**Background**

Owners of private pools want the floor, walls and waterline cleaned without a hose or a supply cable in the water. We need a cordless robotic pool cleaner that one person can put in, haul out and empty. We are a maker of household and garden appliances with our own assembly lines. Our regular suppliers cover plastics, rubber, castings, sheet metal, machining, extrusions, foams, circuit boards, cable sets and motors.

**Goals**

- Clean a pool of up to 100 m² on one charge.
- Run 3.3 hours on the lightest setting and 2 hours at full suction.
- Draw at least 15 m³ of water an hour, hold back grit of 0.2 mm and store at least 3.5 L of debris.
- Let the owner empty it without turning it over.
- Let the owner replace worn scrubbing and running parts with a screwdriver, without opening any sealed room.

**Constraints**

- Volume: 30,000 a year. Factory cost: at most US$190.
- Size: at most 450 × 450 × 300 mm. Dry mass: at most 9 kg.
- Water: chlorinated, 3 m deep, protection IP68. It dries in full sun.
- Hauling out: a 200 N pull where it is held. The full debris container is lifted out with 40 N.
- Charging: from our existing charger, 25.2 V and 2.5 A.
- Safety: a switch that works with wet hands cuts all drives, and the machine stops by itself out of the water.

## Design

Sizes are in mm: x forward, y left, z up from the plane the tracks run on.

**What the pool asks**

1. **Speed.** The front wheels turn at 26 rpm and move 0.405 m a turn, so the cleaner travels 10.5 m/min. With a 269 brush it covers 2.8 m²/min, or 100 m² in 36 minutes. A charge therefore allows several passes, and I need no faster drive.

2. **Holding a wall.** A foam float in the hood leaves about 5 N of weight under water and keeps the machine upright. The pump jets leave through louvres in both flanks, rearward and upward. I estimate that each presses the machine on to the surface with 2.3 N and pushes it forward with 2.4 N. On a wall the two forward pushes, 4.8 N, nearly carry the weight.

**Getting over the floor**

3. **Tracks, not four wheels.** The belly is 15 up so that the slots stay near the dirt. On wheels 295.5 apart it would ground on a break of 2·atan(15/148) = 11.6°. Tracks carry the middle over, backed by rails on the side frames. Each TPU track is moulded 0.84% short and stretched on, which saves a tensioner.

4. **Torque past the front brush.** A 36 gearmotor on the wheel's axis would hit the brush: their axes are 38 apart, and the radii add up to 18 + 37.5 = 55.5. The motor therefore sits up and back, and a 12-tooth pinion drives a 46-tooth ring inside the wheel. 0.5 N m × 46/12 × 0.9 gives 1.7 N m, or 26 N at the track.

5. **No brush motor.** The cost aim rules out a third gearmotor with its own shaft seal. A second pinion in the left wheel's ring turns the front brush at 100 rpm, so its fins move at about twice the travelling speed and scrub the floor instead of rolling over it. If the brush takes 0.3 N m, the left wheel keeps 1.7 − 0.3 × 46/12 ÷ 0.9 = 0.42 N m, or 6.5 N. That still exceeds the weight, but the brush's torque has to be measured. The right track turns the rear roller, and the left rear wheel idles on it so that the machine can steer.

**Keeping 3 m of water out**

6. **One dry box.** Separate housings for battery, main electronics and drive motors would each need a seal and wet leads between them. One PC-ABS box holds all of these. Water at 0.3 bar puts 235 × 111 × 0.03 = 780 N on its rear wall, so eight ribs stand outside that wall and six inside the front one. Fourteen screws outside the seal close the cover on a 3 cord in a 2.34 groove, a 22% squeeze. A one-way valve lets out gas from a failing cell.

7. **Turning shafts.** Each 316 shaft runs in a 6801 bearing and a double-lip seal on a 10 track. The tooth load acts 36 outboard of the bearing, beyond the seal. An HDPE bush beside the teeth takes that load and sets the gear centres.

**Energy and suction**

8. **Battery.** The charger's 25.2 V means six cells in series. The lightest mode needs 71 W × 3.3 h = 234 Wh. Four in parallel give 24 × 3.6 V × 2.75 Ah = 238 Wh; three would give 178 Wh, or 2.5 h. Full suction takes two pumps at 1.8 A and two gearmotors at 0.6 A, about 105 W with the electronics, and lasts 2.3 h.

9. **Two pumps.** One pump for the whole flow at the same water speeds would be √2 larger, with a housing over 120 long. Less than 115 is free between the basket and the switch pod. Two 64 impellers fit side by side over the box and give balanced jets. Each is meant to pass 160 L/min against 0.6 m at 0.14 N m; its motor is rated at 0.15.

10. **Debris.** Water enters two 174 × 28 slots at 5.3 L/s ÷ 0.0097 m² = 0.55 m/s. Silicone flaps shut behind it when the pumps stop. The basket has 180 micron mesh on four sides and lifts out through a top lid. A door in the belly would mean turning the machine over.

**Hauling it out**

11. **Load path.** The handle is screwed to a shelf in the nose, and three screws a side hold the nose to the side frame. A web leads from the shelf down to the upper two, and the nose's wall to the third. The box carries none of the pull. 200 N acts 133 above those screws, 13.3 N m a side, and loads the worst screw with under 150 N if the three share it. That is 150/(3.5 × 2.5) = 17 MPa of bearing on the side plate.

**Making**

- Shells: ASA for sun, injection moulded with 2.5 walls and draft. At 30,000 a year the tools pay, and bosses, clips and ribs come with the shape.
- Wheels and gears: front wheels in PBT-GF30 for stiffness; pinions and rear wheels in acetal for sliding.
- Roller tubes: sawn from extruded PVC with two inner keys.
- Soft parts: tracks, brush skins and wiper moulded; inlet flaps and mesh die-cut.
- Metal: motor plates stamped from 304; drive shafts turned from 316 and ground at the bearing and seal.
- Bought: gearmotors, potted pump motors, cells, bearings, seals, M8 connectors, charging socket, relief valve and screws.

**Leads**

- Pumps, panel and charging socket plug into four M8 sockets on the shut box. The three kinds have 3, 6 and 4 poles, so none fits another's socket.
- Inside the box, slack lets the cover rise 100 for plugging up.
- A magnet in the slider works a Hall switch through the wall of a sealed pod. The drives have a supply only while the magnet is there.

**Assembly and service**

1. Fit wiper, drain flap and side frames to the tub.
2. Build battery and drive cartridges into the box, close it and test it under pressure through the valve's port.
3. Lower the box, locate it with the pinion bushes, then screw it down.
4. Add pumps and basket, then the deck with lid and flanks, then nose and hood.
5. Fit rollers, gears, wheels, tracks and side covers last.

Worn parts come off in the reverse of step 5, and the box stays shut. The front brush drops out with its holders. The rear roller slides out backward once its bushes are drawn.

**Check against the brief**

- 100 m² on a charge: met for the floor by calculation. Climbing and waterline: to be tested.
- Running time: 2 h at full suction met by calculation with new cells, 2.3 h; a 12% loss with age would undo that, and the larger cells named here give 2.75 h. 3.3 h on the lightest setting: not met yet, and to be tested. New cells have only 1.4% in hand for it, a diode in the charging line keeps them just short of full, and they will age. Before release the pack needs 3.35 Ah cells of the same size, 24 × 3.6 V × 3.35 Ah = 289 Wh, which cost more and charge about an hour longer.
- 15 m³/h: 19.2 expected, to be tested.
- 0.2 mm grit: met by the 0.18 mesh for water that passes the basket; leaks round it are to be tested. 3.5 L: met, about 4 L.
- Emptying upright: met.
- Service with a screwdriver: met, but both front wheels must come off to change the front brush.
- Size: met, 400 × 400 × 257 over free fins, rings and side covers. Mass: met by estimate, 7.8 kg.
- 3 m and IP68: to be tested. The cover seal's squeeze may fall to about 12% with creep and the worst tolerances. Unless a joint set to that squeeze stays tight at 0.3 bar, the groove must become shallower.
- 200 N and 40 N: to be tested. I expect about 32 MPa in the handle's load path, which is high for ASA. A break could drop the machine on someone's feet, so before release that path must be thickened until the stress is under half of ASA's yield, about 45 MPa, and must then hold the 200 N. The sections have to be worked out and will add some mass. The model doesn't yet have this thickening or the 3.35 Ah cells.
- Chlorine and sun: ASA is chosen for the sun; long exposure to be tested, above all of the acetal parts, which chlorine attacks. Any that crack need another plastic. How hot the cells get in the sun isn't shown and has to be measured.
- Charger: met, 6 × 4.2 V = 25.2 V, and 2.5 A through a connector for 3 A.
- Switch: cutting all four drives is met by calculation: the magnet gives the Hall switch 15 mT when on, where it needs 12, and 0.7 when off, where it needs under 1. Use with wet hands is to be tested. Stopping in air: to be tested; it relies on sensing that the pumps run light.
- US$190: not costed, so still open until suppliers have quoted, with the larger cells included. The shared brush drive, the track-driven rear roller and the missing tensioner serve it.
- Other weak spots: the front axles stand on plastic plates and may tilt almost 2° at peak torque, leaving about 0.9 to the screw heads behind the wheel. Straight toward the upper rear screw, 59 out, 2° would take 59 × sin 2° = 2.1 of a 1.8 gap, so the tilt and its direction have to be measured at peak torque, and the plates stiffened round the axles if the wheel can touch. Without a tensioner, a track that has stretched must be replaced.

design.py (build123d, millimetres) builds the pieces and their assembly, and ends with product, the parts list, where each made piece names the folder of its shop programs. Its other words: bodies: what moves as one, the first standing still; joins: how the copies of a body hold; joints: a tree, each at 0 in the pose drawn; after: joints that move first; holds_by: the pair that keeps a setting, or hand, or load; stops: copies that meet at the end of a range; couples: gears, screws, belts and cables; rolls: how it runs on the floor; cables: drawn only; order: each copy with the way it comes from, and how far; show: about six seconds of the product at work; comes_out: pulls right out; along: threaded on before the wire is fixed; bends: pressed aside as the other moves; limbs: a latch, tab or flap that bends as part of its piece; yearly: how many are made in a year; spec: the ratings, loads, sizes and flows of such a product; drives: what moves each axis. Part 1 of 4:

FILE: design.py
"""Cordless tracked pool cleaner. x forward, y left, z up; heights count from the plane that the tracks run on."""

import math
from functools import cache

from build123d import *


WALL = 2.5
DRAFT, LEAST_DRAFT = math.tan(math.radians(0.7)), math.tan(math.radians(0.55))
SEAM = 0.3  # gap between neighbouring shells
SIDES = (1, -1)  # left, right
PILOT_SMALL, CLEAR_SMALL, BOSS_SMALL = 2.3, 3.3, 6  # for 2.9 thread-forming screws
PILOT, CLEAR, LOOSE, BOSS = 2.8, 3.9, 4.6, 7  # for 3.5 thread-forming screws
DIRECTOR = 0.4  # height of the ridge that melts in an ultrasonic weld; welded pieces are drawn standing on it

# Tracks and wheels
TOOTH_PITCH, TRACK_TEETH, FRONT_TEETH, REAR_TEETH = 9.2, 98, 44, 22
TOOTH_ROOT, TOOTH_TIP = 4.6, 3
TRACK_Y, TRACK_W, TRACK_T, RIB_H, TOOTH_H, TOOTH_W = 161, 31, 2.8, 1.8, 3, 22
BEAD_W, BEAD_H = 1.6, 0.7  # along the track's outer edge
TRACK_STRETCH = 1.2  # a track is moulded, and drawn, so far inside its path: 0.84 % short, for about 15 N in each run once it is on
FRONT_R, REAR_R = (n * TOOTH_PITCH / (2 * math.pi) for n in (FRONT_TEETH, REAR_TEETH))
WHEELBASE = 295.5
FRONT = (132, FRONT_R + TRACK_T / 2 + RIB_H)  # axles, as (x, z)
REAR = (FRONT[0] - WHEELBASE, REAR_R + TRACK_T / 2 + RIB_H)
SPAN = math.dist(FRONT, REAR)
RAKE = math.degrees(math.atan2(FRONT[1] - REAR[1], WHEELBASE))  # of the line between the axles
WHEEL_IN, WHEEL_WEB, WHEEL_FLANGE, WHEEL_OUT = 2.2, 18, TOOTH_W + 0.5, 24.5  # from the track's inner edge
STUB_D, STUB_END, HUB_BORE, BUSH_LUGS, DISC_PEGS = 25, 184.5, 30.3, (-17.5, 17.5), (-7, 7)  # front axle
AXLE_RIBS, AXLE_RIB_Y = ((-6, 48), (28, 52), (62, 45), (90, 40), (115, 44), (180, 58), (218, 40)), 153.3  # angle and reach; their crests
RIM_IN = WHEEL_IN + 1  # the front wheel's rim stands back from its hub, clear of the fascia screws' heads
COVER_R, COVER_RIM, COVER_RIDGE = 3.2, (26.2, 31), ((-31, 39), (9 - SPAN, 37.5))  # inside the pitch line; rim and ridge from the track's inner edge
COVER_CLIPS, COVER_PEGS = (-88, -222), ((-140, 26), (-140, -26))  # along and across the line between the axles

# Final drive: pinions in a ring gear
MODULE, SHIFT, RING_TEETH, PINION_TEETH, BACKLASH = 2.25, 0.35, 46, 12, 0.4
CENTRES = MODULE * (RING_TEETH - PINION_TEETH) / 2
DRIVE_ANGLE, BRUSH_ANGLE = 143, -58
DRIVE, BRUSH = ((FRONT[0] + CENTRES * math.cos(math.radians(a)), FRONT[1] + CENTRES * math.sin(math.radians(a))) for a in (DRIVE_ANGLE, BRUSH_ANGLE))
PINION_Y, PINION_END, PINION_HUB = TRACK_Y + WHEEL_IN, 177, 14.2
PINION_BUSH_Y, PINION_BUSH_D = (146, PINION_Y - 0.3), 21.9  # from the seal cap's mouth to the pinion's teeth

# Rollers: fins, rings and wiper are drawn free, 2 proud of the tracks; they are soft (Shore A 40, and wet sponge).
FINS, FIN_SLIT, SKIN_D, PLUG_FLANGE = 16, 1.3, 45, 54
LOCK_TAB, LOCK_PITCH, LOCK_ANGLE = (19, 5, 1.4), 24.5, -123.75  # the row of oval tabs on a skin's seam, moulded solid
TUBE_D, TUBE_BORE, TUBE_KEY, SKIN_STRETCH = 40, 35, 4, 0.9
BRUSH_R, FRONT_BRUSH_L, FRONT_FLAPS, REAR_BRUSH_L, REAR_FLAPS = 37.5, 269, 13, 224, 11
RING_D, RING_BORE, RING_W, RING_STRETCH = 2 * BRUSH_R, 56, 36, 1.5
BITE = BRUSH_R - REAR[1]  # the assembly just touches the floor with them; its weight presses them in so far, until the tracks bear
JOURNAL_D, JOURNAL_FLATS, BUSH_D, BUSH_L, BUSH_TAPER, BUSH_FLANGE = 18, 15, 22, 10, 0.35, 1.3
FRONT_BUSH_Y, PLAIN_END_Y, GEAR_SEAT_Y, REAR_SEAT_Y, REAR_TUBE_L, SPIGOT_D = 139, 150, 172, 181, 293.5, 8
PLUG_L, BARB_Z, BARB_W, BARB_HOLE, BARB_HOLE_Z, BUSH_KEY = 26, 20, 3.6, 6, 22.1, 2.4  # from the tube's end

# Chassis
BELLY_Z, BELLY_X, TUB_Y = 15, (-115, 112.4), 152
FLOOR_Z = BELLY_Z + WALL
TUNNEL_R, ROOF_Z, LEDGE_Z, LEDGE_X = BRUSH_R + 2, 78.4, 79, -157  # over the front brush and the rear roller
SLOTS_X, SLOT_W, SLOT_L, THROAT_Z = (-42, 6), 28, 174, 35
BELLY_SCREW, BELLY_DRAIN, BELLY_HOLE = (103, 0), (53, -80), 8
WIPER_X, WIPER_L, WIPER_FLAPS, WIPER_TIP, WIPER_PLUGS = -73, 152, 8, -2, (14, 76, 138)
DRAIN_X, DRAIN_PLUGS, DRAIN_WINDOWS = -146, (-90, -48, -16, 16, 48, 90), (-80, -48, -16, 16, 48, 80)
DRAIN_FLAP, DRAIN_FLAP_Y = ((-151, LEDGE_Z), (-138, LEDGE_Z), (-116.9, 48.5), (-118.1, 47.7), (-138.8, LEDGE_Z - 1.5), (-151, LEDGE_Z - 1.5)), 98
WALL_RIBS, LEAD_Y, LEAD_Z = (-60, -15), 144, 110  # ribs that cradle the charging lead
FRAME_Y, FRAME_R, SKID_X = 157, 62, 101
REAR_HUB_Y = FRAME_Y + WALL + BUSH_FLANGE + 0.3
FRAME_SCREWS = ((-100, 32), (-100, 62), (35, 32), (35, 98), (99, 42))  # the last one steadies the front axle
HOLDER_SCREWS = ((128, 23), (166, 56))
FASCIA_SCREWS = tuple((FRONT[0] + r * math.cos(math.radians(a)), FRONT[1] + r * math.sin(math.radians(a)))
                      for r, a in ((54, -6), (54, 62), (59, 129)))
WEB_Y, WEB_CORNER = (144, 146.5), (80, 107)  # a web on each side takes the handle's pull from the shelf down to those screws

# Hull: the left half of its plan at the teal band's lower edge, waist and upper edge; those edges lie on planes z = z0 + slope x
PLAN_LOW = ((90, 170.5), (43, 171), (0, 170), (-45, 168), (-90, 162.5), (-121, 155), (-150, 140.5), (-172, 114), (-184, 70), (-190, 0))
PLAN_WAIST = ((90, 139), (43, 139), (0, 139), (-42, 138), (-82, 136), (-110, 131), (-134, 122), (-153, 100), (-164, 62), (-169, 0))
PLAN_HIGH = ((90, 164.5), (43, 165), (0, 164.5), (-45, 161.5), (-86, 157.5), (-115, 150.5), (-139, 137), (-154, 109), (-161.5, 65), (-165, 0))
LOW_EDGE, HIGH_EDGE, SILL_EDGE = (136, 0.0875), (220, -0.04), (122.5, 0.11)
WAIST_ROWS = ((-0.06, -0.3), (0.04, 0), (0.14, 0.3), (0.26, 0.62), (0.38, 0.88), (0.5, 1), (0.62, 0.9), (0.74, 0.63), (0.86, 0.3), (0.96, 0),
              (1.06, -0.3))  # height and depth, as shares
SPLIT_X, REAR_PANEL_Y = 76, 94  # seams behind the handle and beside the rear panel
FLANK_EDGE = ((48, 136), (66, 222))  # the teal band's slanted front edge, as (x, z)
FIRST_BLADE, GRILLE_TOP = ((-51, 214), (23.5, 143)), (46.5, 214.5)
BLADES, BLADE_PITCH, GRILLE_Y = 6, 15.8, 134
PORT = ((6, 163, 1), (32, 163, 1), (37.5, 184, 1), (37.5, 201.5, 1), (-5.5, 201.5, 1), (-5.5, 174, 1))  # behind the blades
FLANK_TABS, REAR_TABS = (-5, -75, -135), (50, -50)
CHARGE_X, CHARGE_Z = -178, 139
CHARGE_THREAD, CHARGE_FLATS, CAP_SEAT, CAP_MOUTH, CAP_FLOOR = 16, 14.8, 2, 3.55, 11.5  # M16 x 1

# Top: heights at y = 0, 60, 100, 128, 150 and 176 for each x
TOP_Y = (0, 60, 100, 128, 150, 176)
TOP_ROWS = ((92, 247, 245.5, 241, 234, 227.5, 217.5), (39, 253.3, 252.5, 247.5, 239, 230, 218), (-14, 254, 253.2, 248.5, 241, 232, 219.5),
            (-67, 251, 250, 246, 239.5, 232, 221), (-120, 243.5, 242.5, 239.5, 235.5, 230.5, 222), (-173, 231, 231, 230, 228, 225, 219))
RAIL_SEAM = ((92, 123, 0), (15, 129, 600), (-90, 120.5, 600), (-180, 102, 0))
LID_PLAN = ((39, 62, 480), (23, 127, 4), (-30, 124.6, 2), (-25, 101, 3), (-121, 92, 30), (-128, 45, 200))
HOOD_PLAN = ((170, 75, 0), (140, 115.5, 30), (118, 122.6, 60), (SPLIT_X, 123.3, 0), (24.7, 127.2, 3), (41.7, 62, 475))
SCOOP_PLAN, SCOOP_Z = ((-140, 45, 0), (-107, 45, 12), (-97, 0, 70)), 231.5
RAIL_VENTS, HOOD_VENT, HANDLE_VENT, HOOD_SCREW = ((49, 144), (-67, 139)), (42, 95), (99, 144), (58, 110)
SCREW_CAP_TURN = 72  # the way that the hood falls there
PAD_ROWS = ((42, 33, -0.5), (54, 33, 0.5), (68, 33, 1.3), (82, 32, 1.9), (92, 29, 2), (98, 23, 1.3),
            (103, 15, -0.2), (107, 10, -1.2))  # x, half width, height
DECK_BEVEL, DECK_SEAM = (7, 1.7), (3.2, 4, 0.8)  # of the rear deck: at its front ends; along its rear edge, as a groove
TRAY_Z, HINGE, HINGE_Y, LID_OPEN = 224, (28.4, 245.6), 34, 100
HINGE_PIN, HINGE_PIN_L, LUG_W, LEAF_Z, TONGUE, TONGUE_W = 3, 16, 11, 240.6, (10, 0.9), 11.5  # the tongue's tip from the hinge
GRIP_X, GRIP_Y, GRIP_Z, BASKET_FOOT = -91, 28, 243.8, (-80, 60)
DECK_WELL, WELL_Z, TRAY_FRONT = (-142, 72), 100, 47
REAR_DECK_CLIPS, HINGE_SCREW, CATCH_SCREW, LID_FOOT = ((-55, 112), (-120, 104)), (12, 22), (-134, 35), (-120, 56)

# Nose and hood: a rounded body of these half sizes and fullness, widest at NOSE_MID
NOSE, NOSE_FULL, NOSE_MID, SHELF_Z = (165.5, 173, 119), (2.9, 3.8, 2.6), 135, 199
CHIN_ROWS = ((103, 144, 154.5, 3.7, 4.5), (112, 150, 156, 3.7, 4.5), (121, 155.5, 157, 3.7, 4.5), (128, 159.5, 158.8, 3.6, 4.5),
             (134, 162.5, 166, 3.5, 4.4),
             (141, 164.5, 172, 3.4, 4.3), (150, 165, 172, 3.3, 4.2), (165, 163.8, 170, 3.1, 4))  # z, half length, half width, fullness
COWL = ((0, 45), (60, 45.3), (100, 46.3), (122, 48.6), (140, 54.5), (156.8, 62))  # y and radius about the front axle
MOUTH_Y, MOUTH_Z, COWL_FOOT, COWL_VENT = 138, 74, 49, (133, 151.5)
CHIN_BLEND = ((0, 6), (25, 6), (50, 6), (70, 6), (88, 6), (103, 5.5), (115, 5), (125, 4), (133, 2.5), (139, 1))  # y, and reach from the crease
STRIP, STRIP_DISH = ((78, 183), (68, 168)), 0.6  # the control strip's corners, as (y, z), and the depth of the dish round it
# Handle, from its root to its middle: outer top edge x and y, heading, top width, inner top z, outer top z, flare, outer foot z, inner foot z
HANDLE_ROWS = ((SPLIT_X + SEAM, 164.5, 0, 40.5, 235.5, 222.5, 4.5, 161.5, 199.6), (106, 161.5, 10, 37, 234, 224, 3.5, 176, 199.6),
               (133, 153, 27, 32, 234, 226.5, 4, 189, 199.6),
               (153, 137, 48, 24.5, 235.5, 230, 5.5, 199.5, 203), (167, 110, 70, 16.5, 238, 234.5, 6.5, 208, 216),
               (175, 74, 82, 12, 240, 237.5, 7, 214, 226),
               (179, 37, 87, 10.5, 241, 238.7, 7, 217, 228.5), (180, 0, 90, 10.5, 241, 239, 7, 217.5, 229))
HANDLE_SCREWS, SHELF_Y = ((87, 138), (113, 135)), 105.4
STRIP_Z, SLIDER_TRAVEL = 175.5, 8
HALL_Y, MAGNET_SUNK = -11, 0.5  # the magnet gives 15 mT there when on and 0.7 when off; the switch needs over 12 and under 1
LAMPS_Y = (-38, -42, -46)  # beside the slider's foot, behind the smoked strip
POD_X, POD_Y, POD_H, POD_SCREW, PANEL_X, PANEL_SCREW = (140, 154), 53, 27, 88, 146.6, 27
PANEL_BOARD, PANEL_HOLE, PANEL_PILOT = (98, 19), 2.5, 1.75

# Sealed box and drive cartridges
BOX_PLAN, BOX_R, BOX_Z, BOX_TOP, BOX_STEP = (40, 125.5, -117.5, 117.5), 8, 21, 135, ((106.3, 53.7), (130.8, 78.2))
BOX_GROW = DRAFT * (BOX_TOP - BOX_Z - WALL)
SEAL_OFFSET, SEAL_CORD, BOLT_OFFSET, FLANGE_OFFSET, BOLT_TOP = 3.8, 3, 10.2, 13.7, 143
BOX_COVER_T, BOX_LUG, BOX_LUG_Z, BOX_RIBS = 3, (55, 139), 30, (13, 39, 65, 91)
RIB_DEPTH, FRONT_RIBS = (12, 14.5), (30, 57, 84)  # against the water's 0.3 bar: outside the rear wall, and inside the front one
GUSSET_Z, GUSSET_DEPTH = 76, (8, 14.5)  # outside the front wall, under the flange's screws
COVER_RIBS, COVER_RIB_T, COVER_RIB_Z = (24, 40, 93), 2, 145.5  # across the cover, with one in the middle; they pass under the pump leads
MOTOR_Y, PLATE_D, PLATE_T, COLLAR_Y, CAP_END = 121.5, 42, 2, 130, 149.5
BEARING_Y, LIP_SEAL_Y, SHOULDER_Y, SHAFT_END, SET_SCREW_Y = 132, 138.5, 147.5, 156, 128.3
SHAFT_START, SHAFT_COLLAR, SHAFT_JOURNAL, SEAL_TRACK, SEAL_LEAD = 3, 16, 12, 10, 2.5
DESICCANT, DESICCANT_X = (14, 50, 8), 90
CAP_CIRCLE, CAP_ANGLES, BEARING_SEAT = 26.8, (50, 170, 290), 20.98
MOTOR_D, MOTOR_GEAR, MOTOR_CAN, MOTOR_ENCODER, MOTOR_BOSS, MOTOR_PCD = 36, 33, 50, 12, 22, 28  # 36 mm planetary gearmotor
MOTOR_SHAFT, MOTOR_FLAT, MOTOR_SHAFT_L = 8, 7, 15
PUMP_SOCKET, PANEL_SOCKET, CHARGE_SOCKET, TEST_PORT, TEST_PORT_Z = (88, 10), (114, 10), (114, -10), (56, 0), 151
SOCKET_D, SOCKET_FLANGE, SOCKET_TAIL, PLUG_THREAD, PLUG_TOP = 10, 3, 12, 8, 28.5  # M8 connectors to IEC 61076-2-104, in holes for M10 x 0.75
CABLE_D, PIGTAIL_D = 4, 3
MAIN_BOARD, BOARD_NOTCH, BOARD_SCREWS, BOARD_Z = (45, 119, 88), (74, 26), ((51, 70), (113, 70), (113, 34)), 127
BOARD_T = 1.6
PUMP_PLUG, MOTOR_PLUG, PANEL_PLUG, INLET_PLUG, MAIN_PLUG_Z = (104, 47), (98, 81), (73, 78), (60, -78), BOARD_Z - 2  # under the main board

# Battery: 18650 cells, six in series and four in parallel
CELL_D, CELL_L, CELL_PITCH, CELL_ROWS, PACK_X, PACK_Z = 18.4, 65, 19.4, 12, 61, 25.7
HOLDER_H, HOLDER_LIP, STRIP_T, STRIP_W, STRIP_HOLE, KEEPER_Y = 6, 2.1, 0.2, 27, 9, 5 * CELL_PITCH
PACK_LUG_Z, PACK_PAD = 33, (36, 226)
PACK_LUG, GUARD_BOARD, GUARD_Z, GUARD_POSTS = (27, 3.5 * CELL_PITCH), (34, 150), 97, (-3 * CELL_PITCH, 0, 3 * CELL_PITCH)
OUTLET_PLUG, SIGNAL_PLUGS, PACK_PAD_AT, TAP_PLUG_X, CHARGE_PLUG_X, GUARD_PLUG_Z = (2, -44), ((0, 40), (63, 66)), (-10, 70), -9, 7, GUARD_Z + 4.5  # on the guard board
SENSOR_PLUG, SENSOR_Y, SENSOR_Z = (-10, -18), 2.5 * CELL_PITCH, 62  # two thermistors, each on a cell
BEND = 3.05  # radius of a cable's bends, in diameters

# Pumps
PUMP, PUMP_FLOOR, PUMP_FACE, PUMP_TOP = (84, 66), 160, 177, 202
# The ducts leave 48 degrees rearward, and the louvres turn that upward: each jet presses the cleaner down with 2.3 N, and forward with 2.4.
VOLUTE = ((26.4, 142, 0), (62, 110, 14), (62, 93, 4), (75, 102, 6), (123, 102, 34), (123, 23, 41), (36, 23, 44), (36, 93.5, 22), (-17.6, 142, 0))
PUMP_FEET, PUMP_SCREWS = ((46, 60), (108, 42), (100, 93)), ((118.6, 97.6), (116.6, 29.4), (43.4, 30.4), (55.6, 124.6))
PUMP_MOTOR_D, PUMP_MOTOR_L, PUMP_PILOT, PUMP_PCD, PUMP_SHAFT, PUMP_SHAFT_L = 45, 36, 16, 30, 5, 16
IMPELLER_D, IMPELLER_Z, IMPELLER_BLADES, EYE_D = 64, 182.5, 5, 42
BLADE_ARC = ((13, 0), (21, 30), (31, 70))  # radius and angle; the blades leave at 17 degrees

# Basket and float
BASKET = ((23, 94, 9.5), (-113, 94, 24))
BASKET_Z, BASKET_TOP, BASKET_WALL, BASKET_THROAT_Z, BASKET_THROAT_Y, DIVIDER_X = THROAT_Z, TRAY_Z - 2, 2, 56, 76, -18
MESH_Z, MESH_T, MESH_END, MESH_SIDE = (64, 206), 0.5, 68, (-86, 5)
FLAP_PEGS, FLAP_PEG_X, FLAP_PEG_D, FLAP_PEG_H = (-60, -20, 20, 60), 10.5, 3, 3
FLAP_T, FLAP_ROOT, FLAP_OPEN = 1, 4.5, 70
BASKET_GRIP_X, LATCH_Z, LATCH_W, LATCH_BARB, LATCH_TAIL = -58, 211, 22, 0.8, 199
FLOAT_PLAN, FLOAT_Z = ((126, 40, 60), (112, 96, 8), (50.5, 96, 4)), 220


def spot(axis, u, v, w):
    """The point (u, v) of a sketch across that axis, w along it: z has (x, y), y has (x, z), x has (y, z)."""
    return Vector({"z": (u, v, w), "y": (u, w, v), "x": (w, u, v)}[axis])


def rect(u0, u1, v0, v1, r=0):
    return [(u0, v0, r), (u1, v0, r), (u1, v1, r), (u0, v1, r)]


def about(u, v, width, height, r=0):
    return rect(u - width / 2, u + width / 2, v - height / 2, v + height / 2, r)


def both_halves(half):
    """A plan from its left half."""
    return [*half, *[(c[0], -c[1], *c[2:]) for c in reversed(half) if c[1]]]


def left_and_right(*places):
    return [(x, side * y) for x, y in places for side in SIDES]


def polar(r, angle, centre=(0, 0)):
    return centre[0] + r * math.cos(math.radians(angle)), centre[1] + r * math.sin(math.radians(angle))


def chain(points):
    """Lines through the points; a pair (via, end) gives an arc."""
    edges, here = [], points[0]
    for step in [*points[1:], points[0]]:
        end = step[1] if isinstance(step, tuple) else step
        if (end - here).length > 1e-6:
            edges.append(Edge.make_three_point_arc(here, *step) if isinstance(step, tuple) else Edge.make_line(here, end))
        here = end
    return Wire(edges)


def outline(corners, axis, w, grow=0):
    """A polygon of (u, v, corner radius), grown by so much all round."""
    flat = [Vector(c[0], c[1]) for c in corners]
    turn = math.copysign(1, sum(a.cross(b).Z for a, b in zip(flat, flat[1:] + flat[:1])))
    points = []
    for k, corner in enumerate(corners):
        come, go = (flat[k] - flat[k - 1]).normalized(), (flat[(k + 1) % len(flat)] - flat[k]).normalized()
        out = Vector(come.Y + go.Y, -come.X - go.X) * turn
        tip = flat[k] + out * (grow / (1 + come.dot(go)))
        at = lambda p: spot(axis, p.X, p.Y, w)
        if len(corner) > 2 and corner[2]:
            r = max(corner[2] + grow * turn * math.copysign(1, come.cross(go).Z), 0.2)
            half = math.acos(come.dot(go)) / 2
            points += [at(tip - come * r * math.tan(half)),
                       (at(tip + (go - come).normalized() * (r / math.cos(half) - r)), at(tip + go * r * math.tan(half)))]
        else:
            points.append(at(tip))
    return chain(points)


def slab(corners, axis, w0, w1, grow=0, grow_end=None):
    """The outline drawn out along the axis from w0 to w1; a different growth at the end gives draft."""
    if grow_end is None:
        return Solid.extrude(Face(outline(corners, axis, w0, grow)), spot(axis, 0, 0, w1 - w0))
    return Solid.make_loft([outline(corners, axis, w0, grow), outline(corners, axis, w1, grow_end)], ruled=True)


def rib(corners, axis, root, tip, grow=0):
    """A slab that has its size at the root and narrows by the draft toward the tip."""
    return slab(corners, axis, root, tip, grow, grow - DRAFT * abs(tip - root))


def post(axis, u, v, w0, w1, d, d_end=None):
    plane = Plane(spot(axis, u, v, w0), z_dir=spot(axis, 0, 0, w1 - w0))
    return Solid.make_cylinder(d / 2, abs(w1 - w0), plane) if d_end is None else Solid.make_cone(d / 2, d_end / 2, abs(w1 - w0), plane)


def boss(axis, u, v, root, tip, d):
    """A post that is d across at its tip, with draft."""
    return post(axis, u, v, root, tip, d + 2 * DRAFT * abs(tip - root), d)


def core_pin(axis, u, v, mouth, end, d):
    """A moulded hole that is d across at its mouth, with the least draft."""
    return post(axis, u, v, mouth, end, d, d - 2 * LEAST_DRAFT * abs(end - mouth))


def bush_seat():
    """The bore for a roller's bush, from z = 0 up, with a groove for its key."""
    return post("z", 0, 0, 0, BUSH_L, BUSH_D, BUSH_D - BUSH_TAPER).fuse(rib(about(BUSH_D / 2, 0, 2.5, BUSH_KEY + 0.3), "z", 0, BUSH_L))


def turned(profile):
    """A profile of (radius, z), revolved about z."""
    return Solid.revolve(Face(chain([Vector(r, 0, z) for r, z in profile])), 360, Axis.Z)


def level(edge, x):
    return edge[0] + edge[1] * x


def above(edge, lift=0):
    """All that lies above one of the hull's tilted planes."""
    return slab([(-260, level(edge, -260) + lift), (260, level(edge, 260) + lift), (260, 320), (-260, 320)], "y", -260, 260)


def box(x0, x1, y0, y1, z0, z1):
    return slab(rect(x0, x1, y0, y1), "z", z0, z1)


def other_side(shape):
    return shape.mirror(Plane.XZ)


def pair(*shapes):
    return [*shapes, *map(other_side, shapes)]


def mirrored(shape):
    with BuildPart() as right:
        add(other_side(shape))
    return right.part


def arch(points, steps=None):
    """A smooth curve through the points, shut by a line."""
    return Wire([Edge.make_spline(points, parameters=steps or list(range(len(points)))), Edge.make_line(points[-1], points[0])])


# ---------------------------------------------------------------- the skin

def hull_plan(height, depth=0, inset=0):
    """The hull's plan at that share of the teal band's height and of its waist's depth."""
    blend = lambda share: [Vector(a) + (Vector(b) - Vector(a)) * share for a, b in zip(both_halves(PLAN_LOW), both_halves(PLAN_HIGH))]
    plan = [p + (Vector(w) - m) * depth for p, m, w in zip(blend(height), blend(0.5), both_halves(PLAN_WAIST))]
    ways = [(plan[min(k + 1, len(plan) - 1)] - plan[max(k - 1, 0)]).normalized() for k in range(len(plan))]
    return [p + Vector(-t.Y, t.X) * inset for p, t in zip(plan, ways)]


def hull_wire(plan, edge):
    low, steps = both_halves(PLAN_LOW), [0]
    for a, b in zip(low, low[1:]):
        steps.append(steps[-1] + math.dist(a, b) / 100)
    return arch([Vector(p.X, p.Y, level(edge, p.X)) for p in plan], steps)


def between(low, high, share):
    return tuple(a + (b - a) * share for a, b in zip(low, high))


@cache
def hull(inset=0):
    """The envelope of flanks, rear panel, pillars and rails."""
    return Solid.make_loft([hull_wire(hull_plan(h, 0, inset), between(LOW_EDGE, HIGH_EDGE, h)) for h in (-0.3, 1.5)], ruled=True)


@cache
def waist(inset=0):
    """The hourglass that hollows the teal band."""
    return Solid.make_loft([hull_wire(hull_plan(h, depth, inset * (1.25 - 0.25 * max(depth, 0) ** 2)), between(LOW_EDGE, HIGH_EDGE, h))
                            for h, depth in WAIST_ROWS])


@cache
def sill(inset=0):
    """The white roll under the teal band."""
    rows = ((-0.25, 0), (0.05, 0), (0.35, 0.4), (0.62, 2.2), (0.85, 6.5), (1, 14))
    floor = (SILL_EDGE[0] + inset, SILL_EDGE[1])
    return Solid.make_loft([hull_wire(hull_plan(0, 0, inset + tuck), between(LOW_EDGE, floor, drop)) for drop, tuck in rows])


@cache
def under_top(drop=0):
    """All that lies under the crown of rails, lid and rear deck."""
    wires = []
    for x, *heights in TOP_ROWS:
        half = list(zip(TOP_Y, heights))
        crown = [Vector(x, -y, z - drop) for y, z in reversed(half[1:])] + [Vector(x, y, z - drop) for y, z in half]
        feet = [Vector(x, side * TOP_Y[-1], 90) for side in SIDES]
        wires.append(Wire([Edge.make_spline(crown, parameters=[p.Y / 100 + 2 for p in crown]),
                           *(Edge.make_line(a, b) for a, b in zip([crown[-1], *feet], [*feet, crown[0]]))]))
    return Solid.make_loft(wires)


def oval(a, b, p, n, turn):
    """A point of a full oval of half sizes a and b."""
    c, s = math.cos(math.radians(turn)), math.sin(math.radians(turn))
    r = [0.5, 1.6]
    for _ in range(40):
        middle = sum(r) / 2
        r[abs(middle * c) ** p + abs(middle * s) ** n > 1] = middle
    return a * r[0] * c, b * r[0] * s


@cache
def nose(inset=0):
    """The fascia's upper body, from its chin to over the hood's seam."""
    (a, b, c), (p, n, m) = NOSE, NOSE_FULL
    left = lambda z: 1 - ((z - NOSE_MID) / c) ** m
    rows = [*CHIN_ROWS, *((z, a * left(z) ** (1 / p), b * left(z) ** (1 / n), p, n) for z in (182, SHELF_Z, SHELF_Z + 10))]
    wires = []
    for k, (z, *plan) in enumerate(rows):
        under, over = rows[max(k - 1, 0)], rows[min(k + 1, len(rows) - 1)]
        steep = [math.hypot(1, (over[i] - under[i]) / (over[0] - under[0])) for i in (1, 2)]
        wires.append(arch([Vector(*oval(plan[0] - inset * steep[0], plan[1] - inset * steep[1], *plan[2:], turn), z) for turn in range(-72, 73, 9)]))
    return Solid.make_loft(wires)


@cache
def dome(inset=0):
    """The hood's body."""
    (a, b, c), (p, n, m) = (size - inset for size in NOSE), NOSE_FULL
    wires = []
    for turn in range(7, 69, 6):
        x = a * math.sin(math.radians(turn + 4))
        left = 1 - (x / a) ** p
        x = x if turn > 7 else 15
        wires.append(arch([Vector(x, y, NOSE_MID + z)
                           for y, z in (oval(b * left ** (1 / n), c * left ** (1 / m), n, m, t) for t in range(10, 171, 10))]))
    return Solid.make_loft(wires)


@cache
def cowl(inset=0):
    """The waisted barrel round the front axle; its top runs back to the seam."""
    wires = []
    for y, r in [*((-y, r) for y, r in reversed(COWL[1:])), *COWL]:
        r, y = r - inset * (1.1 if abs(y) > 130 else 1), y + math.copysign(bool(inset), y) * (abs(y) == COWL[-1][0])
        foot, front, top = (spot("y", *polar(r, angle, FRONT), y) for angle in (-60, 15, 88))
        wires.append(chain([foot, (front, top), top + Vector(-70, 0, 70 * math.tan(math.radians(2))), Vector(top.X - 70, y, foot.Z)]))
    return Solid.make_loft(wires)


def chin_blend():
    """The round between chin and cowl; its edges lie just under their faces, and it fades toward the tracks."""
    body, wires = nose(0.2).fuse(cowl(0.2)), []
    for y, reach in CHIN_BLEND:
        section = (body & Face(outline(rect(100, 200, 100, 140), "y", y))).faces()[0]
        corner = Vector(min(section.vertices(), key=lambda v: abs(v.Z - 116)))
        sides = [edge if (edge @ 0 - corner).length < 0.01 else edge.reversed() for edge in section.edges() if edge.distance_to(corner) < 0.01]
        low, high = sorted((edge @ (reach / edge.length) for edge in sides), key=lambda p: p.Z)
        root = corner + (2 * corner - low - high).normalized() * 1.5
        wires.append(Wire([Edge.make_bezier(low, corner, high), Edge.make_line(high, root), Edge.make_line(root, low)]))
    return Solid.make_loft([*map(other_side, reversed(wires[1:])), *wires])


def handle_sections():
    """For each section: a map from (inward, z) to the product, and its row."""
    rows = [*HANDLE_ROWS, *((r[0], -r[1], 180 - r[2], *r[3:]) for r in reversed(HANDLE_ROWS[:-1]))]
    for x, y, heading, *row in rows:
        yield (lambda u, z, x=x, y=y, h=math.radians(heading): Vector(x - u * math.sin(h), y - u * math.cos(h), z)), row


@cache
def handle_body(inset=0, foot=0):
    """The handle as a solid bar; with an inset, the room in it, which reaches so far under its feet."""
    wires = []
    for at, (width, inner_top, outer_top, flare, outer_foot, inner_foot) in handle_sections():
        corners = [(-flare + inset, outer_foot - foot), (inset, outer_top - inset * 1.1, 3.2 - inset),
                   (width - inset, inner_top - inset * 1.1, 3.2 - inset), (width + 0.7 - inset, inner_foot - foot)]
        flat = outline(corners, "z", 0)
        wires.append(Plane(at(0, 0), x_dir=at(1, 0) - at(0, 0), z_dir=(at(1, 0) - at(0, 0)).cross(Vector(0, 0, 1))) * flat)
    return Solid.make_loft(wires)


@cache
def handle_sole(top, bottom, wider=0):
    """A band under the handle's feet, between two depths."""
    wires = []
    for at, (width, _, _, flare, outer_foot, inner_foot) in handle_sections():
        outer, inner = Vector(-flare, outer_foot), Vector(width + 0.7, inner_foot)
        way = (inner - outer).normalized()
        outer, inner = outer - way * wider, inner + way * wider
        wires.append(chain([at(p.X, p.Y - depth / way.X) for p, depth in ((outer, top), (inner, top), (inner, bottom), (outer, bottom))]))
    return Solid.make_loft(wires)


def hull_point(height, inset, x=None, y=None):
    """Where the hull, so far inside, passes that x on the left flank or that y at the rear."""
    curve = max(hull_wire(hull_plan(min(max(height, 0), 1), 0, inset), between(LOW_EDGE, HIGH_EDGE, height)).edges(), key=lambda e: e.length)
    ends = [0, 0.5] if y is None else [0.3, 0.7]
    for _ in range(24):
        p = curve.position_at(sum(ends) / 2)
        ends[p.X < x if y is None else p.Y < y] = sum(ends) / 2
    return Vector(x, p.Y, p.Z) if y is None else Vector(p.X, y, p.Z)


def hull_block(place, section, length=12):
    """A tab or lug that follows the hull; its section is a list of (height, inset)."""
    (axis, middle), = place.items()
    return Solid.make_loft([chain([hull_point(h, inset, **{axis: middle + end}) for h, inset in section]) for end in (-length / 2, length / 2)],
                           ruled=True)


def panel_tongues(places, inside):
    """Tongues that go behind the sill's rim and the deck's skirt."""
    section = ((-0.03, 3.7), (0, 2.95), (0, 0.5), (0.06, 0.5), (0.06, 2), (0.01, 5), (-0.03, 5))
    return [hull_block(p, corners) & inside for p in places for corners in (section, [(1 - h, inset) for h, inset in section])]


def tongue_stops(root, tip):
    """Lugs behind the tongues."""
    section = ((root, 5.2), (tip, 5.4), (tip, 7), (root, 7.2))
    return [*pair(*(hull_block({"x": x}, section) for x in FLANK_TABS)), *(hull_block({"y": y}, section) for y in REAR_TABS)]


def clip_tab(x, y, root, seat):
    """A tab along -z with a window for a barb."""
    tip, thick = seat - WALL - 4, lambda z: 1 + DRAFT * (z - seat + WALL + 4)
    blade = slab([(y - thick(root), root), (y - thick(tip + 1.5), tip + 1.5), (y - 0.4, tip), (y + 0.4, tip), (y + thick(tip + 1.5), tip + 1.5),
                  (y + thick(root), root)], "x", x - 10, x + 10)
    face = slab([(x - 8 - DRAFT * (root - seat), root + 1), (x - 8, seat), (x - 5, seat), (x - 4.8, tip - 1), (x + 4.8, tip - 1), (x + 5, seat),
                 (x + 8, seat), (x + 8 + DRAFT * (root - seat), root + 1)], "y", y - 5, y + 5)
    return (blade & face).cut(clip_window(x, y, seat, -3, 3))


def clip_window(x, y, seat, near, far):
    return box(x - 2.5, x + 2.5, y + near, y + far, seat - WALL - 0.1, seat + 0.1)


def clip_slot(x, y, seat):
    barb = slab([(y + 2, seat), (y + 1.3, seat), (y + 0.3, seat - 1.6), (y + 0.3, seat - WALL), (y + 2, seat - WALL)], "x", x - 2.2, x + 2.2)
    return box(x - 5.3, x + 5.3, y - 2, y + 1.3, seat - WALL - 1, seat + 1).cut(barb)


def vent(x, y, z0=200, z1=270, along="x"):
    """A slot that lets trapped air out."""
    return slab(about(x, y, *((8, 2.6) if along == "x" else (2.6, 8)), 1), "z", z0, z1)


def track_place(side):
    """At the front axle on the track's inner edge: x along the line between the axles, z outward."""
    return axle_place(FRONT, TRACK_Y, side)


def axle_place(centre, y, side, turn=0):
    way = polar(1, RAKE)
    return Location(Plane((centre[0], side * y, centre[1]), x_dir=(way[0], 0, way[1]), z_dir=(0, side, 0))) * Rot(0, 0, turn)


# ---------------------------------------------------------------- chassis

def tub_wall_y(z, inset=0):
    return TUB_Y - inset + DRAFT * (z - BELLY_Z)


@cache
def tub_body(inset=0):
    """The tub under its sill, as a solid."""
    top, low = 150 + inset, BELLY_Z + inset
    roof = polar(TUNNEL_R + inset, 94, BRUSH)
    side = [spot("y", *p, -170) for p in ((BELLY_X[0] + inset, low - 5), (BELLY_X[1] - inset, low - 5), polar(TUNNEL_R + inset, 176, BRUSH))]
    side += [tuple(spot("y", *p, -170) for p in (polar(TUNNEL_R + inset, 135, BRUSH), roof))]
    side += [spot("y", *p, -170) for p in (polar(60, 2, roof), (roof[0] + 60, 170), (-180, 170), (-180, LEDGE_Z + inset),
                                           (-138 + inset / 2, LEDGE_Z + inset), (BELLY_X[0] - 1.5 + inset, 48 + inset / 3))]
    section = [(-tub_wall_y(low, inset), low, 5 - inset), (tub_wall_y(low, inset), low, 5 - inset), (tub_wall_y(top, inset), top),
               (-tub_wall_y(top, inset), top)]
    plan = slab(both_halves([(200, 172), (-92, 172), (LEDGE_X, 106, 20)]), "z", 0, 165, -inset - DRAFT * LEDGE_Z, -inset + DRAFT * (165 - LEDGE_Z))
    return (slab(section, "x", -190, 205) & Solid.extrude(Face(chain(side)), (0, 340, 0))) & plan


def throat(x, inset=0):
    """An intake slot, narrowing upward; with an inset, its outside."""
    return Solid.make_loft([outline(about(x, 0, SLOT_W - less, SLOT_L - 3 * less), "z", z, inset)
                            for z, less in ((BELLY_Z + bool(inset) * 1.5 - 0.5, 0), (THROAT_Z + (not inset) * 0.5, 3))], ruled=True)


def frame_screw_holes():
    return [post("y", x, z, TUB_Y - 6, 200, CLEAR) for x, z in FRAME_SCREWS]


def drain_windows():
    """Openings in the slope over the rear roller."""
    return [slab(rect(-131, -119.5, y - 13, y + 13, 2), "z", 40, 78, -0.2, 0.3) for y in DRAIN_WINDOWS]


def wall_rib(x):
    """Stiffens the tub's side."""
    notch = slab([(LEAD_Y + way * (CABLE_D / 2 + wider), LEAD_Z + up) for way, wider, up in ((-1, 0.3, 6), (-1, 0, -2), (1, 0, -2), (1, 0.3, 6))],
                 "x", x - 3, x + 3)
    return rib(rect(x - 1.6, x + 1.6, LEAD_Y - 6, 160), "z", FLOOR_Z - 1, LEAD_Z + 3).cut(notch)


def tub_notch():
    """Under the fascia."""
    return slab([(SPLIT_X - 0.8, 180), (SPLIT_X, 121), (87.5, 121), (88.6, 79, 4), (220, 79), (220, 180)], "y", -200, 200)


def before_roof():
    """The brush's roof runs up to the cowl, so that the pumps draw no water past the basket there.."""
    plan = (cowl(WALL + 0.4) & Face(outline(rect(100, 220, -160, 160), "z", ROOF_Z))).faces()[0]
    return box(160, 220, -155, 155, 60, 90).cut(Solid.extrude(Pos(0, 0, -30) * plan, (0, 0, 60)))


def make_tub():
    behind = box(-250, SPLIT_X, -250, 250, 0, 200)
    with BuildPart() as tub:
        add(tub_body())
        add(sill() & behind)
        add([tub_body(WALL), sill(WALL)], mode=Mode.SUBTRACT)
        add(above(LOW_EDGE), mode=Mode.SUBTRACT)
        add([tub_notch(), before_roof()], mode=Mode.SUBTRACT)
        add([throat(x, 2) for x in SLOTS_X])
        add([throat(x) for x in SLOTS_X], mode=Mode.SUBTRACT)
        add([boss("z", *BELLY_SCREW, FLOOR_Z - 1, BOX_Z, BELLY_HOLE + 4.5), boss("z", *BELLY_DRAIN, FLOOR_Z - 1, BOX_Z - 1, BELLY_HOLE + 4)])
        add([core_pin("z", *BELLY_SCREW, BELLY_Z - 1, BOX_Z - WALL, BELLY_HOLE), post("z", *BELLY_SCREW, BELLY_Z, BOX_Z + 1, LOOSE),
             core_pin("z", *BELLY_DRAIN, BELLY_Z - 1, BOX_Z, BELLY_HOLE)], mode=Mode.SUBTRACT)
        add([post("z", x, y, BELLY_Z - 1, BELLY_Z + 0.8, 5) for x, y in left_and_right((-86, 131))], mode=Mode.SUBTRACT)
        # bosses, cradles and fixing holes
        add([boss("z", x, y, FLOOR_Z - 1, BOX_LUG_Z, BOSS) for x, y in left_and_right(BOX_LUG)])
        add([boss("z", x, y, LEDGE_Z + 1, WELL_Z, BOSS) for x, y in left_and_right(DECK_WELL)])
        add([core_pin("z", x, y, BOX_LUG_Z, FLOOR_Z, PILOT) for x, y in left_and_right(BOX_LUG)], mode=Mode.SUBTRACT)
        add([core_pin("z", x, y, WELL_Z, LEDGE_Z + WALL, PILOT) for x, y in left_and_right(DECK_WELL)], mode=Mode.SUBTRACT)
        (front, half, _), (rear, *_) = BASKET
        less = DRAFT * (BASKET_TOP - FLOOR_Z + 1) - 0.25
        guides = [*(rect(x, x + 2, half - less, 99) for x in (-75, -10)), rect(front - less, 27, 54, 56), rect(-114, rear + less, 44, 46)]
        add(pair(*(rib(guide, "z", FLOOR_Z - 1, 47) for guide in guides)))
        add([stop & sill(WALL / 2) for stop in tongue_stops(-0.2, -0.003)])
        add([web & tub_body(WALL / 2) for web in pair(*(wall_rib(x) for x in WALL_RIBS))])
        add(drain_windows(), mode=Mode.SUBTRACT)
        add([post("z", DRAIN_X, y, LEDGE_Z - 1, LEDGE_Z + 4, 4) for y in DRAIN_PLUGS], mode=Mode.SUBTRACT)
        add(pair(*(post("z", WIPER_X + 3.5, y + SEAM / 2, BELLY_Z - 1, FLOOR_Z + 1, 4) for y in WIPER_PLUGS)), mode=Mode.SUBTRACT)
        add(pair(*frame_screw_holes()), mode=Mode.SUBTRACT)
    return tub.part


def frame_plate(y0, y1):
    top, bottom = polar(FRAME_R, 90, FRONT), polar(FRAME_R, -90, FRONT)
    points = [spot("y", *bottom, y0), (spot("y", *polar(FRAME_R, 0, FRONT), y0), spot("y", *top, y0))]
    points += [spot("y", *p, y0) for p in ((SPLIT_X, 128), (-111, 108.5), (-135, 82), polar(17, 120, REAR))]
    points += [tuple(spot("y", *polar(17, angle, REAR), y0) for angle in (165, 210)), spot("y", -160, bottom[1], y0)]
    return Solid.extrude(Face(chain(points)), (0, y1 - y0, 0))


def rear_bush_place(side):
    """The rear bushes go in from outside."""
    return axle_place(REAR, -FRAME_Y - WALL, -side)


def rear_keyhole():
    """With its bushes drawn, the rear roller slides out through this slot.."""
    slot = rib(rect(REAR[0] - 24, REAR[0], REAR[1] - JOURNAL_D / 2 - 0.3, REAR[1] + JOURNAL_D / 2 + 0.3), "y", FRAME_Y + WALL,
               FRAME_Y + WALL - BUSH_L)
    return [rear_bush_place(1) * bush_seat(), slot]


def pinion_bush_d(y):
    return PINION_BUSH_D + 2 * LEAST_DRAFT * (y - PINION_BUSH_Y[0])


@cache
def make_left_frame():
    """Carries the wheels, the rear roller, the brush holder and the fascia."""
    face, rail = FRAME_Y + WALL, TRACK_T + RIB_H + TOOTH_H + TRACK_STRETCH + 0.2
    seat, flange = face - TRACK_Y, PINION_BUSH_Y[1] - BUSH_FLANGE
    with BuildPart() as frame:
        add(frame_plate(FRAME_Y, face))
        add(rib([(-110.5, 108), (-134.5, 81.5), (-132.6, 79.8), (-108.6, 106.3)], "y", FRAME_Y + 1, 128))  # fender
        corner = SPLIT_X - 3
        add(rib([(corner, 127), (corner, ROOF_Z), (187, ROOF_Z), (187, ROOF_Z + 2), (corner + 2, ROOF_Z + 2), (corner + 2, 127)], "y", FRAME_Y + 1,
                TUB_Y - 1))  # shuts the gap to the tub
        add([tub_body(-0.4), sill(-0.4)], mode=Mode.SUBTRACT)
        for x, z in FRAME_SCREWS:
            add([boss("y", x, z, face - 1, 168, BOSS), boss("y", x, z, FRAME_Y + 1, tub_wall_y(z), BOSS)])
        add([core_pin("y", x, z, TUB_Y, 168, PILOT) for x, z in FRAME_SCREWS], mode=Mode.SUBTRACT)
        guide = rect(40 - SPAN, -72, 0, 2)
        for side in SIDES:  # rails behind the track's straight runs
            start = polar(FRONT[1] - rail, side * (90 + RAKE))
            add(track_place(1) * Pos(*start) * Rot(0, 0, side * RAKE) * rib([(x, -side * y) for x, y, _ in guide], "z", seat - 1, 18))
        add(boss("y", *FRONT, face - 1, STUB_END, STUB_D))
        add(boss("y", *FRONT, FRAME_Y + 1, AXLE_RIB_Y, STUB_D))  # a collar and ribs keep the axle square
        add([Pos(FRONT[0], 0, FRONT[1]) * Rot(0, -angle, 0) * rib(rect(0, reach, -1, 1), "y", FRAME_Y + 1, AXLE_RIB_Y) for angle, reach in AXLE_RIBS])
        add(core_pin("y", *FRONT, AXLE_RIB_Y, STUB_END - WALL, STUB_D - 4.4), mode=Mode.SUBTRACT)
        add(boss("y", *FRONT, STUB_END - 1, STUB_END - 12, BOSS))
        add(core_pin("y", *FRONT, STUB_END, STUB_END - 12, PILOT), mode=Mode.SUBTRACT)
        add([track_place(1) * post("z", x, 0, STUB_END - TRACK_Y - 4, STUB_END - TRACK_Y + 1, 3.2) for x in DISC_PEGS], mode=Mode.SUBTRACT)
        add([track_place(1) * box(x - 1.5, x + 1.5, -2, 2, seat - 1, seat + 2.5) for x in BUSH_LUGS])  # lugs that key the bush
        add(boss("y", *REAR, FRAME_Y + 1, face - BUSH_L + 0.5, BUSH_D + 6))
        add(rear_keyhole(), mode=Mode.SUBTRACT)
        brush_slot = slab(rect(BRUSH[0] - 10, BRUSH[0] + 10, -10, BRUSH[1] + 10, 9.9), "y", FRAME_Y, face)  # the front brush drops out with its holders
        add(boss("y", *DRIVE, face - 1, flange, PINION_BUSH_D + 5))
        add([post("y", *DRIVE, FRAME_Y, flange, *(pinion_bush_d(y) - 0.06 for y in (FRAME_Y, flange))),
             boss("y", *DRIVE, TUB_Y - 2, FRAME_Y, PINION_BUSH_D + 0.8), brush_slot], mode=Mode.SUBTRACT)
        add([post("y", x, z, 150, 165, CLEAR) for x, z in HOLDER_SCREWS + FASCIA_SCREWS], mode=Mode.SUBTRACT)
        add([track_place(1) * clip_slot(x, 0, seat) for x in COVER_CLIPS], mode=Mode.SUBTRACT)
        add([track_place(1) * boss("z", x, y, seat - 1, 22, 8) for x, y in COVER_PEGS])
        add([track_place(1) * post("z", x, y, 22, seat, 4.8, 4.2) for x, y in COVER_PEGS], mode=Mode.SUBTRACT)
    return frame.part


def make_right_frame():
    return mirrored(make_left_frame())

def holder_body(inset=0):
    """Flat underneath; its front follows the fascia's cowl."""
    section = lambda y, r, less: outline([(SKID_X + less, FRONT[1] - FRAME_R + less, 7), (FRONT[0] + r, FRONT[1] - FRAME_R + less, r - 1),
                                          (FRONT[0] + r, 90), (SKID_X + less, 90)], "y", y + inset, -inset * 0.85)
    return Solid.make_loft([section(FRONT_BUSH_Y, FRAME_R - 6.5, 0.5), section(FRAME_Y, FRAME_R, 0)], ruled=True)


def holder_outline():
    under = BELLY_Z - SEAM
    return slab([(95, under), (95, 0), (200, 0), (200, COWL_FOOT - SEAM), (178, COWL_FOOT - SEAM), (171, 63), (150, 71), (128, 62), (117, 45),
                 (115, under)], "y", 130, 160, -0.4, 0)


@cache
def make_left_holder():
    """The skid that carries one end of the front brush."""
    with BuildPart() as holder:
        add(holder_body())
        add(holder_body(WALL), mode=Mode.SUBTRACT)
        add(holder_outline(), mode=Mode.INTERSECT)
        add(post("y", *BRUSH, FRONT_BUSH_Y + 1, FRONT_BUSH_Y + BUSH_L, BUSH_D + 6, BUSH_D + 5.4))  # seat and bosses
        add([boss("y", x, z, FRONT_BUSH_Y + 1, FRAME_Y, BOSS) for x, z in HOLDER_SCREWS])
        add(axle_place(BRUSH, FRONT_BUSH_Y, 1) * bush_seat(), mode=Mode.SUBTRACT)
        add([core_pin("y", x, z, FRAME_Y, FRONT_BUSH_Y + WALL, PILOT) for x, z in HOLDER_SCREWS], mode=Mode.SUBTRACT)
    return holder.part


def make_right_holder():
    return mirrored(make_left_holder())


def pull_plug(x, y, z):
    """A rubber stem with a barbed head, for a hole of 4 in a wall that starts at z.."""
    return Pos(x, y, z) * turned([(0, -0.5), (1.95, -0.5), (1.95, WALL), (2.6, WALL), (2.6, WALL + 0.6), (1.2, WALL + 3), (0, WALL + 3)])


def make_wiper():
    """Half of the wiper: its foot lies on z = 0, and it runs along y."""
    drop, flap = BELLY_Z - WIPER_TIP, WIPER_L / WIPER_FLAPS
    with BuildPart() as wiper:
        add(slab([(-1, -0.5), (-0.7, -drop), (0.7, -drop), (1, -0.5)], "y", 0, WIPER_L))
        add(slab([(-1.2, 0), (-1.2, -1.5), (7, -1.3), (8, -0.6), (8, 0)], "y", 0, WIPER_L))
        add([box(-3, 3, k * flap - 0.6, k * flap + 0.6, -drop - 1, -2) for k in range(1, WIPER_FLAPS)], mode=Mode.SUBTRACT)
        add([pull_plug(3.5, y, 0) for y in WIPER_PLUGS])
    return wiper.part


def make_drain_flap():
    """Suction holds it shut."""
    with BuildPart() as flap:
        add(slab(DRAIN_FLAP, "y", -DRAIN_FLAP_Y, DRAIN_FLAP_Y))
        add([pull_plug(DRAIN_X, y, LEDGE_Z) for y in DRAIN_PLUGS])
    return flap.part


# ---------------------------------------------------------------- teal band

def flank_outline():
    """The teal band from the side, with its rounded front corners."""
    (x0, z0), (x1, z1) = FLANK_EDGE
    k = (z1 - z0) / (x1 - x0)
    meet = lambda edge, lift: (x := (edge[0] + lift - z0 + x0 * k) / (k - edge[1]), level(edge, x) + lift)
    return [(-220, level(LOW_EDGE, -220) - 1.2), (*meet(LOW_EDGE, -1.2), 8), (*meet(HIGH_EDGE, -SEAM / 2), 9),
            (-220, level(HIGH_EDGE, -220) - SEAM / 2)]


def blade_x(z, k=0):
    (x0, z0), (x1, z1) = FIRST_BLADE
    return x0 + (x1 - x0) * (z - z0) / (z1 - z0) + k * BLADE_PITCH


def grille_pocket(grow=0):
    top, foot = level(HIGH_EDGE, FIRST_BLADE[0][0]) - 4, level(LOW_EDGE, FIRST_BLADE[1][0]) - 0.5
    return slab([(blade_x(top) + 1, top, 1.2), (blade_x(foot) + 1, foot, 5), (*GRILLE_TOP, 6)], "y", GRILLE_Y - grow, 180 + grow, grow - 0.6,
                grow + 0.1)


def blade(k):
    ends = lambda half: [(blade_x(z, k) + way * half, z) for z, way in ((230, -1), (135, -1), (135, 1), (230, 1))]
    return Solid.make_loft([outline(ends(half), "y", y) for y, half in ((GRILLE_Y - WALL, 1.75), (175, 0.9))], ruled=True)


@cache
def band(inset=0):
    """The teal band as a solid: the hull, less its waist behind the first blade, less the grille on the left."""
    foot = FIRST_BLADE[1][1]
    behind = slab([(-230, 100), (blade_x(foot), 100), (blade_x(foot), foot), (blade_x(240), 240), (-230, 240)], "y", 0, 200, -3.1 + inset,
                  -0.9 + inset)
    return hull(inset).cut(behind.cut(waist(inset))).cut(grille_pocket(inset))


def band_limits(y0, y1):
    return slab(flank_outline(), "y", y0, y1) & above(LOW_EDGE)


@cache
def make_left_flank():
    with BuildPart() as flank:
        add(band() & band_limits(REAR_PANEL_Y + SEAM / 2, 200))
        add(band(WALL), mode=Mode.SUBTRACT)
        add(slab(PORT, "y", GRILLE_Y - 5, GRILLE_Y + 1), mode=Mode.SUBTRACT)
        add([(blade(k) & grille_pocket(WALL - 0.3)) & hull(0.4) for k in range(1, BLADES)])
        add(panel_tongues([{"x": x} for x in FLANK_TABS], band(WALL / 2)))
    return flank.part


def make_right_flank():
    return mirrored(make_left_flank())


def charge_recess(grow=0):
    return post("x", 0, CHARGE_Z, CHARGE_X + grow, -200, 31.5 + 2 * grow, 32.5 + 2 * grow)


def make_rear_panel():
    with BuildPart() as panel:
        add((hull() & waist()) & (band_limits(-REAR_PANEL_Y + SEAM / 2, REAR_PANEL_Y - SEAM / 2) & box(-250, -120, -100, 100, 0, 300)))
        add(hull(WALL) & waist(WALL), mode=Mode.SUBTRACT)
        add(charge_recess(WALL) & waist(WALL / 2))
        keyed_hole = post("x", 0, CHARGE_Z, -200, -160, CHARGE_THREAD + 0.2) & slab(about(0, CHARGE_Z, CHARGE_FLATS + 0.2, 30), "x", -200, -160)
        add([charge_recess(), keyed_hole, post("x", 0, CHARGE_Z, CHARGE_X + WALL, -160, 23)], mode=Mode.SUBTRACT)
        add(panel_tongues([{"y": y} for y in REAR_TABS], hull(WALL / 2) & waist(WALL / 2)))
    return panel.part


# ---------------------------------------------------------------- top

@cache
def crown(inset=0):
    """Rails and rear deck as one solid."""
    body = hull(inset) & under_top(inset * 1.05)
    body = body.solids()[0]
    return body if inset else body.fillet(2.2, [e for e in body.edges() if e.length > 400 and e.center().Z > 200])


def well(grow=0):
    """The sunk middle of the deck, between the rails."""
    return slab(both_halves(RAIL_SEAM), "z", TRAY_Z - grow, 265, grow - 0.2, grow + 0.4)


def tray_limit(inset=8):
    """The tray ends short of the rear deck's skirt."""
    return Solid.extrude(Face(hull_wire(hull_plan(1, 0, inset), (200, 0))), (0, 0, 70))


def basket_plan():
    return both_halves(BASKET)


def hinge_pin_holes(d):
    return pair(post("y", *HINGE, HINGE_Y - TONGUE_W - 0.2, 60, d))


def hinge_lug():
    """Carries a pin, and the wall on which the leaf's tongue stops the lid."""
    (x, z), floor, back = HINGE, TRAY_Z - WALL, BASKET[0][0] + 1
    tip = polar(math.hypot(*TONGUE), math.degrees(math.atan2(*TONGUE[::-1])) - LID_OPEN, HINGE)
    inner, outer, top = HINGE_Y - TONGUE_W - 0.6, HINGE_Y + 0.2, tip[1] - 1.8
    eye = slab([(back, floor), (x + 3.3, floor), (x + 3, z + 3.2, 3), (back + 0.3, z + 3.2, 3)], "y", outer - 1,
               outer + LUG_W + 1) & rib(rect(0, 60, outer, outer + LUG_W), "z", floor, z + 4)
    web = slab([(back + 0.5, floor), (TRAY_FRONT + 7, floor), (TRAY_FRONT - 0.5, z + 1), (TRAY_FRONT - 1.5, z + 1), (TRAY_FRONT - 1.8, top),
                (back + 0.5, top)], "y", 0, 60)
    webs = [web & rib(rect(0, 60, y, y + WALL), "z", floor, z + 2) for y in (inner - WALL, outer + 0.1, outer + LUG_W - WALL - 0.1)]
    stop = rib(rect(back + 0.1, tip[0] + DRAFT * (tip[1] - floor), inner - 1, outer + 1), "z", floor, tip[1] + 1.2)
    return eye.fuse(stop, *webs).cut(lug_pocket())


def lug_pocket():
    return rib(about(HINGE[0] - 0.6, HINGE_Y + 0.2 + LUG_W / 2, 2.8, LUG_W - 4.6), "z", TRAY_Z - WALL - 1, HINGE[1] - 5)


def bulkheads():
    """They shut the room under the lid off from the pumps' suction.."""
    front = rib(rect(TRAY_FRONT - 2.3, TRAY_FRONT, -135, 135), "z", TRAY_Z - 1, 255) & dome(WALL + 0.4)
    edge = lambda foot, top: Solid.make_loft([hull_wire(hull_plan(1, 0, inset), (z, 0)) for inset, z in ((foot, TRAY_Z - 1), (top, 246))], ruled=True)
    rear = (edge(8.2, 8.5).cut(edge(10.4, 10.1)) & box(-200, -100, -130, 130, 200, 260)) & under_top(WALL * 1.05 + 0.4)
    return [wall & well(WALL / 2) for wall in (front, rear)]


def make_deck():
    with BuildPart() as deck:
        add((crown() & above(LOW_EDGE)) & box(-250, SPLIT_X, -250, 250, 0, 300))
        add(crown(WALL), mode=Mode.SUBTRACT)
        add([slab(flank_outline(), "y", -200, 200, SEAM), well()], mode=Mode.SUBTRACT)
        # the tray under lid, hood and rear deck
        add(((well(WALL).cut(well()) & under_top(WALL / 2)) & tray_limit()) & box(-250, SPLIT_X - 1, -250, 250, 0, 300))
        add([slab(basket_plan(), "z", 210, TRAY_Z - 1, 0.6), slab(basket_plan(), "z", TRAY_Z - 1, TRAY_Z + 0.1, 0.6, 0.95)], mode=Mode.SUBTRACT)
        add(slab(both_halves([(90, 118), (69, 118), (69, 100, 4), (TRAY_FRONT + 0.3, 98, 6)]), "z", 210, 230), mode=Mode.SUBTRACT)
        add(slab(about(BASKET_GRIP_X, 0, LATCH_W + 2, 2 * BASKET[0][1] + 7), "z", TRAY_Z - WALL - 0.2, TRAY_Z + 0.1),
            mode=Mode.SUBTRACT)  # for the latches
        add([*bulkheads(), *pair(hinge_lug())])
        add([*pair(lug_pocket()), *hinge_pin_holes(HINGE_PIN - 0.05)], mode=Mode.SUBTRACT)
        add([boss("z", x, y, TRAY_Z - 1, WELL_Z, 12.8) for x, y in left_and_right(DECK_WELL)])
        add([boss("z", x, y, TRAY_Z + 1, WELL_Z + WALL, 8.6) for x, y in left_and_right(DECK_WELL)], mode=Mode.SUBTRACT)
        add([post("z", x, y, WELL_Z - 1, TRAY_Z + 1, CLEAR) for x, y in left_and_right(DECK_WELL, HOOD_SCREW)], mode=Mode.SUBTRACT)
        add([boss("z", x, y, TRAY_Z - 1, TRAY_Z - 10, BOSS_SMALL) for x, y in left_and_right(CATCH_SCREW)])
        add([core_pin("z", x, y, TRAY_Z, TRAY_Z - 8.5, PILOT_SMALL) for x, y in left_and_right(CATCH_SCREW)], mode=Mode.SUBTRACT)
        add(pair(*(clip_slot(x, y, TRAY_Z) for x, y in REAR_DECK_CLIPS)), mode=Mode.SUBTRACT)
        add([stop & under_top(WALL / 2) for stop in tongue_stops(1.14, 1.003)[:-2]])
        add([vent(x, y, TRAY_Z + 1) for x, y in left_and_right(*RAIL_VENTS)], mode=Mode.SUBTRACT)
    return deck.part


def make_rear_deck():
    (run, fall), (outer, inner, depth), end = DECK_BEVEL, DECK_SEAM, LID_PLAN[2][0] - 0.8
    sloped = under_top(-0.3).rotate(Axis((end - run - 1, 0, 245), (0, 1, 0)), math.degrees(math.atan2(fall + 0.3, run + 1)))
    with BuildPart() as deck:
        add((crown() & above(HIGH_EDGE, SEAM / 2)) & well(-0.5))
        add(crown(WALL), mode=Mode.SUBTRACT)
        add([slab(both_halves(LID_PLAN), "z", 200, 270, 0.7), box(end, 100, -200, 200, 200, 270)], mode=Mode.SUBTRACT)
        add(box(end - run - 3, end + 1, -135, 135, 230, 260).cut(sloped), mode=Mode.SUBTRACT)
        add((tray_limit(outer).cut(tray_limit(inner)) & box(-200, -120, -125, 125, 215, 245)).cut(under_top(depth)), mode=Mode.SUBTRACT)
        add([tab & under_top(WALL / 2) for tab in pair(*(clip_tab(x, y, 250, TRAY_Z) for x, y in REAR_DECK_CLIPS))])
        add([stop & under_top(WALL / 2) for stop in tongue_stops(1.14, 1.003)[-2:]])
    return deck.part


def scoop(grow=0):
    return slab(both_halves(SCOOP_PLAN), "z", SCOOP_Z - grow, 256, grow - 3, grow + 2)


def finger_grip():
    """A pocket under the scoop's front edge, by which the lid is lifted.."""
    section = lambda x, more: outline(rect(-GRIP_Y - more, GRIP_Y + more, SCOOP_Z, GRIP_Z + more), "x", x)
    return Solid.make_loft([section(-200, DRAFT * (GRIP_X + 200)), section(GRIP_X, 0)], ruled=True)
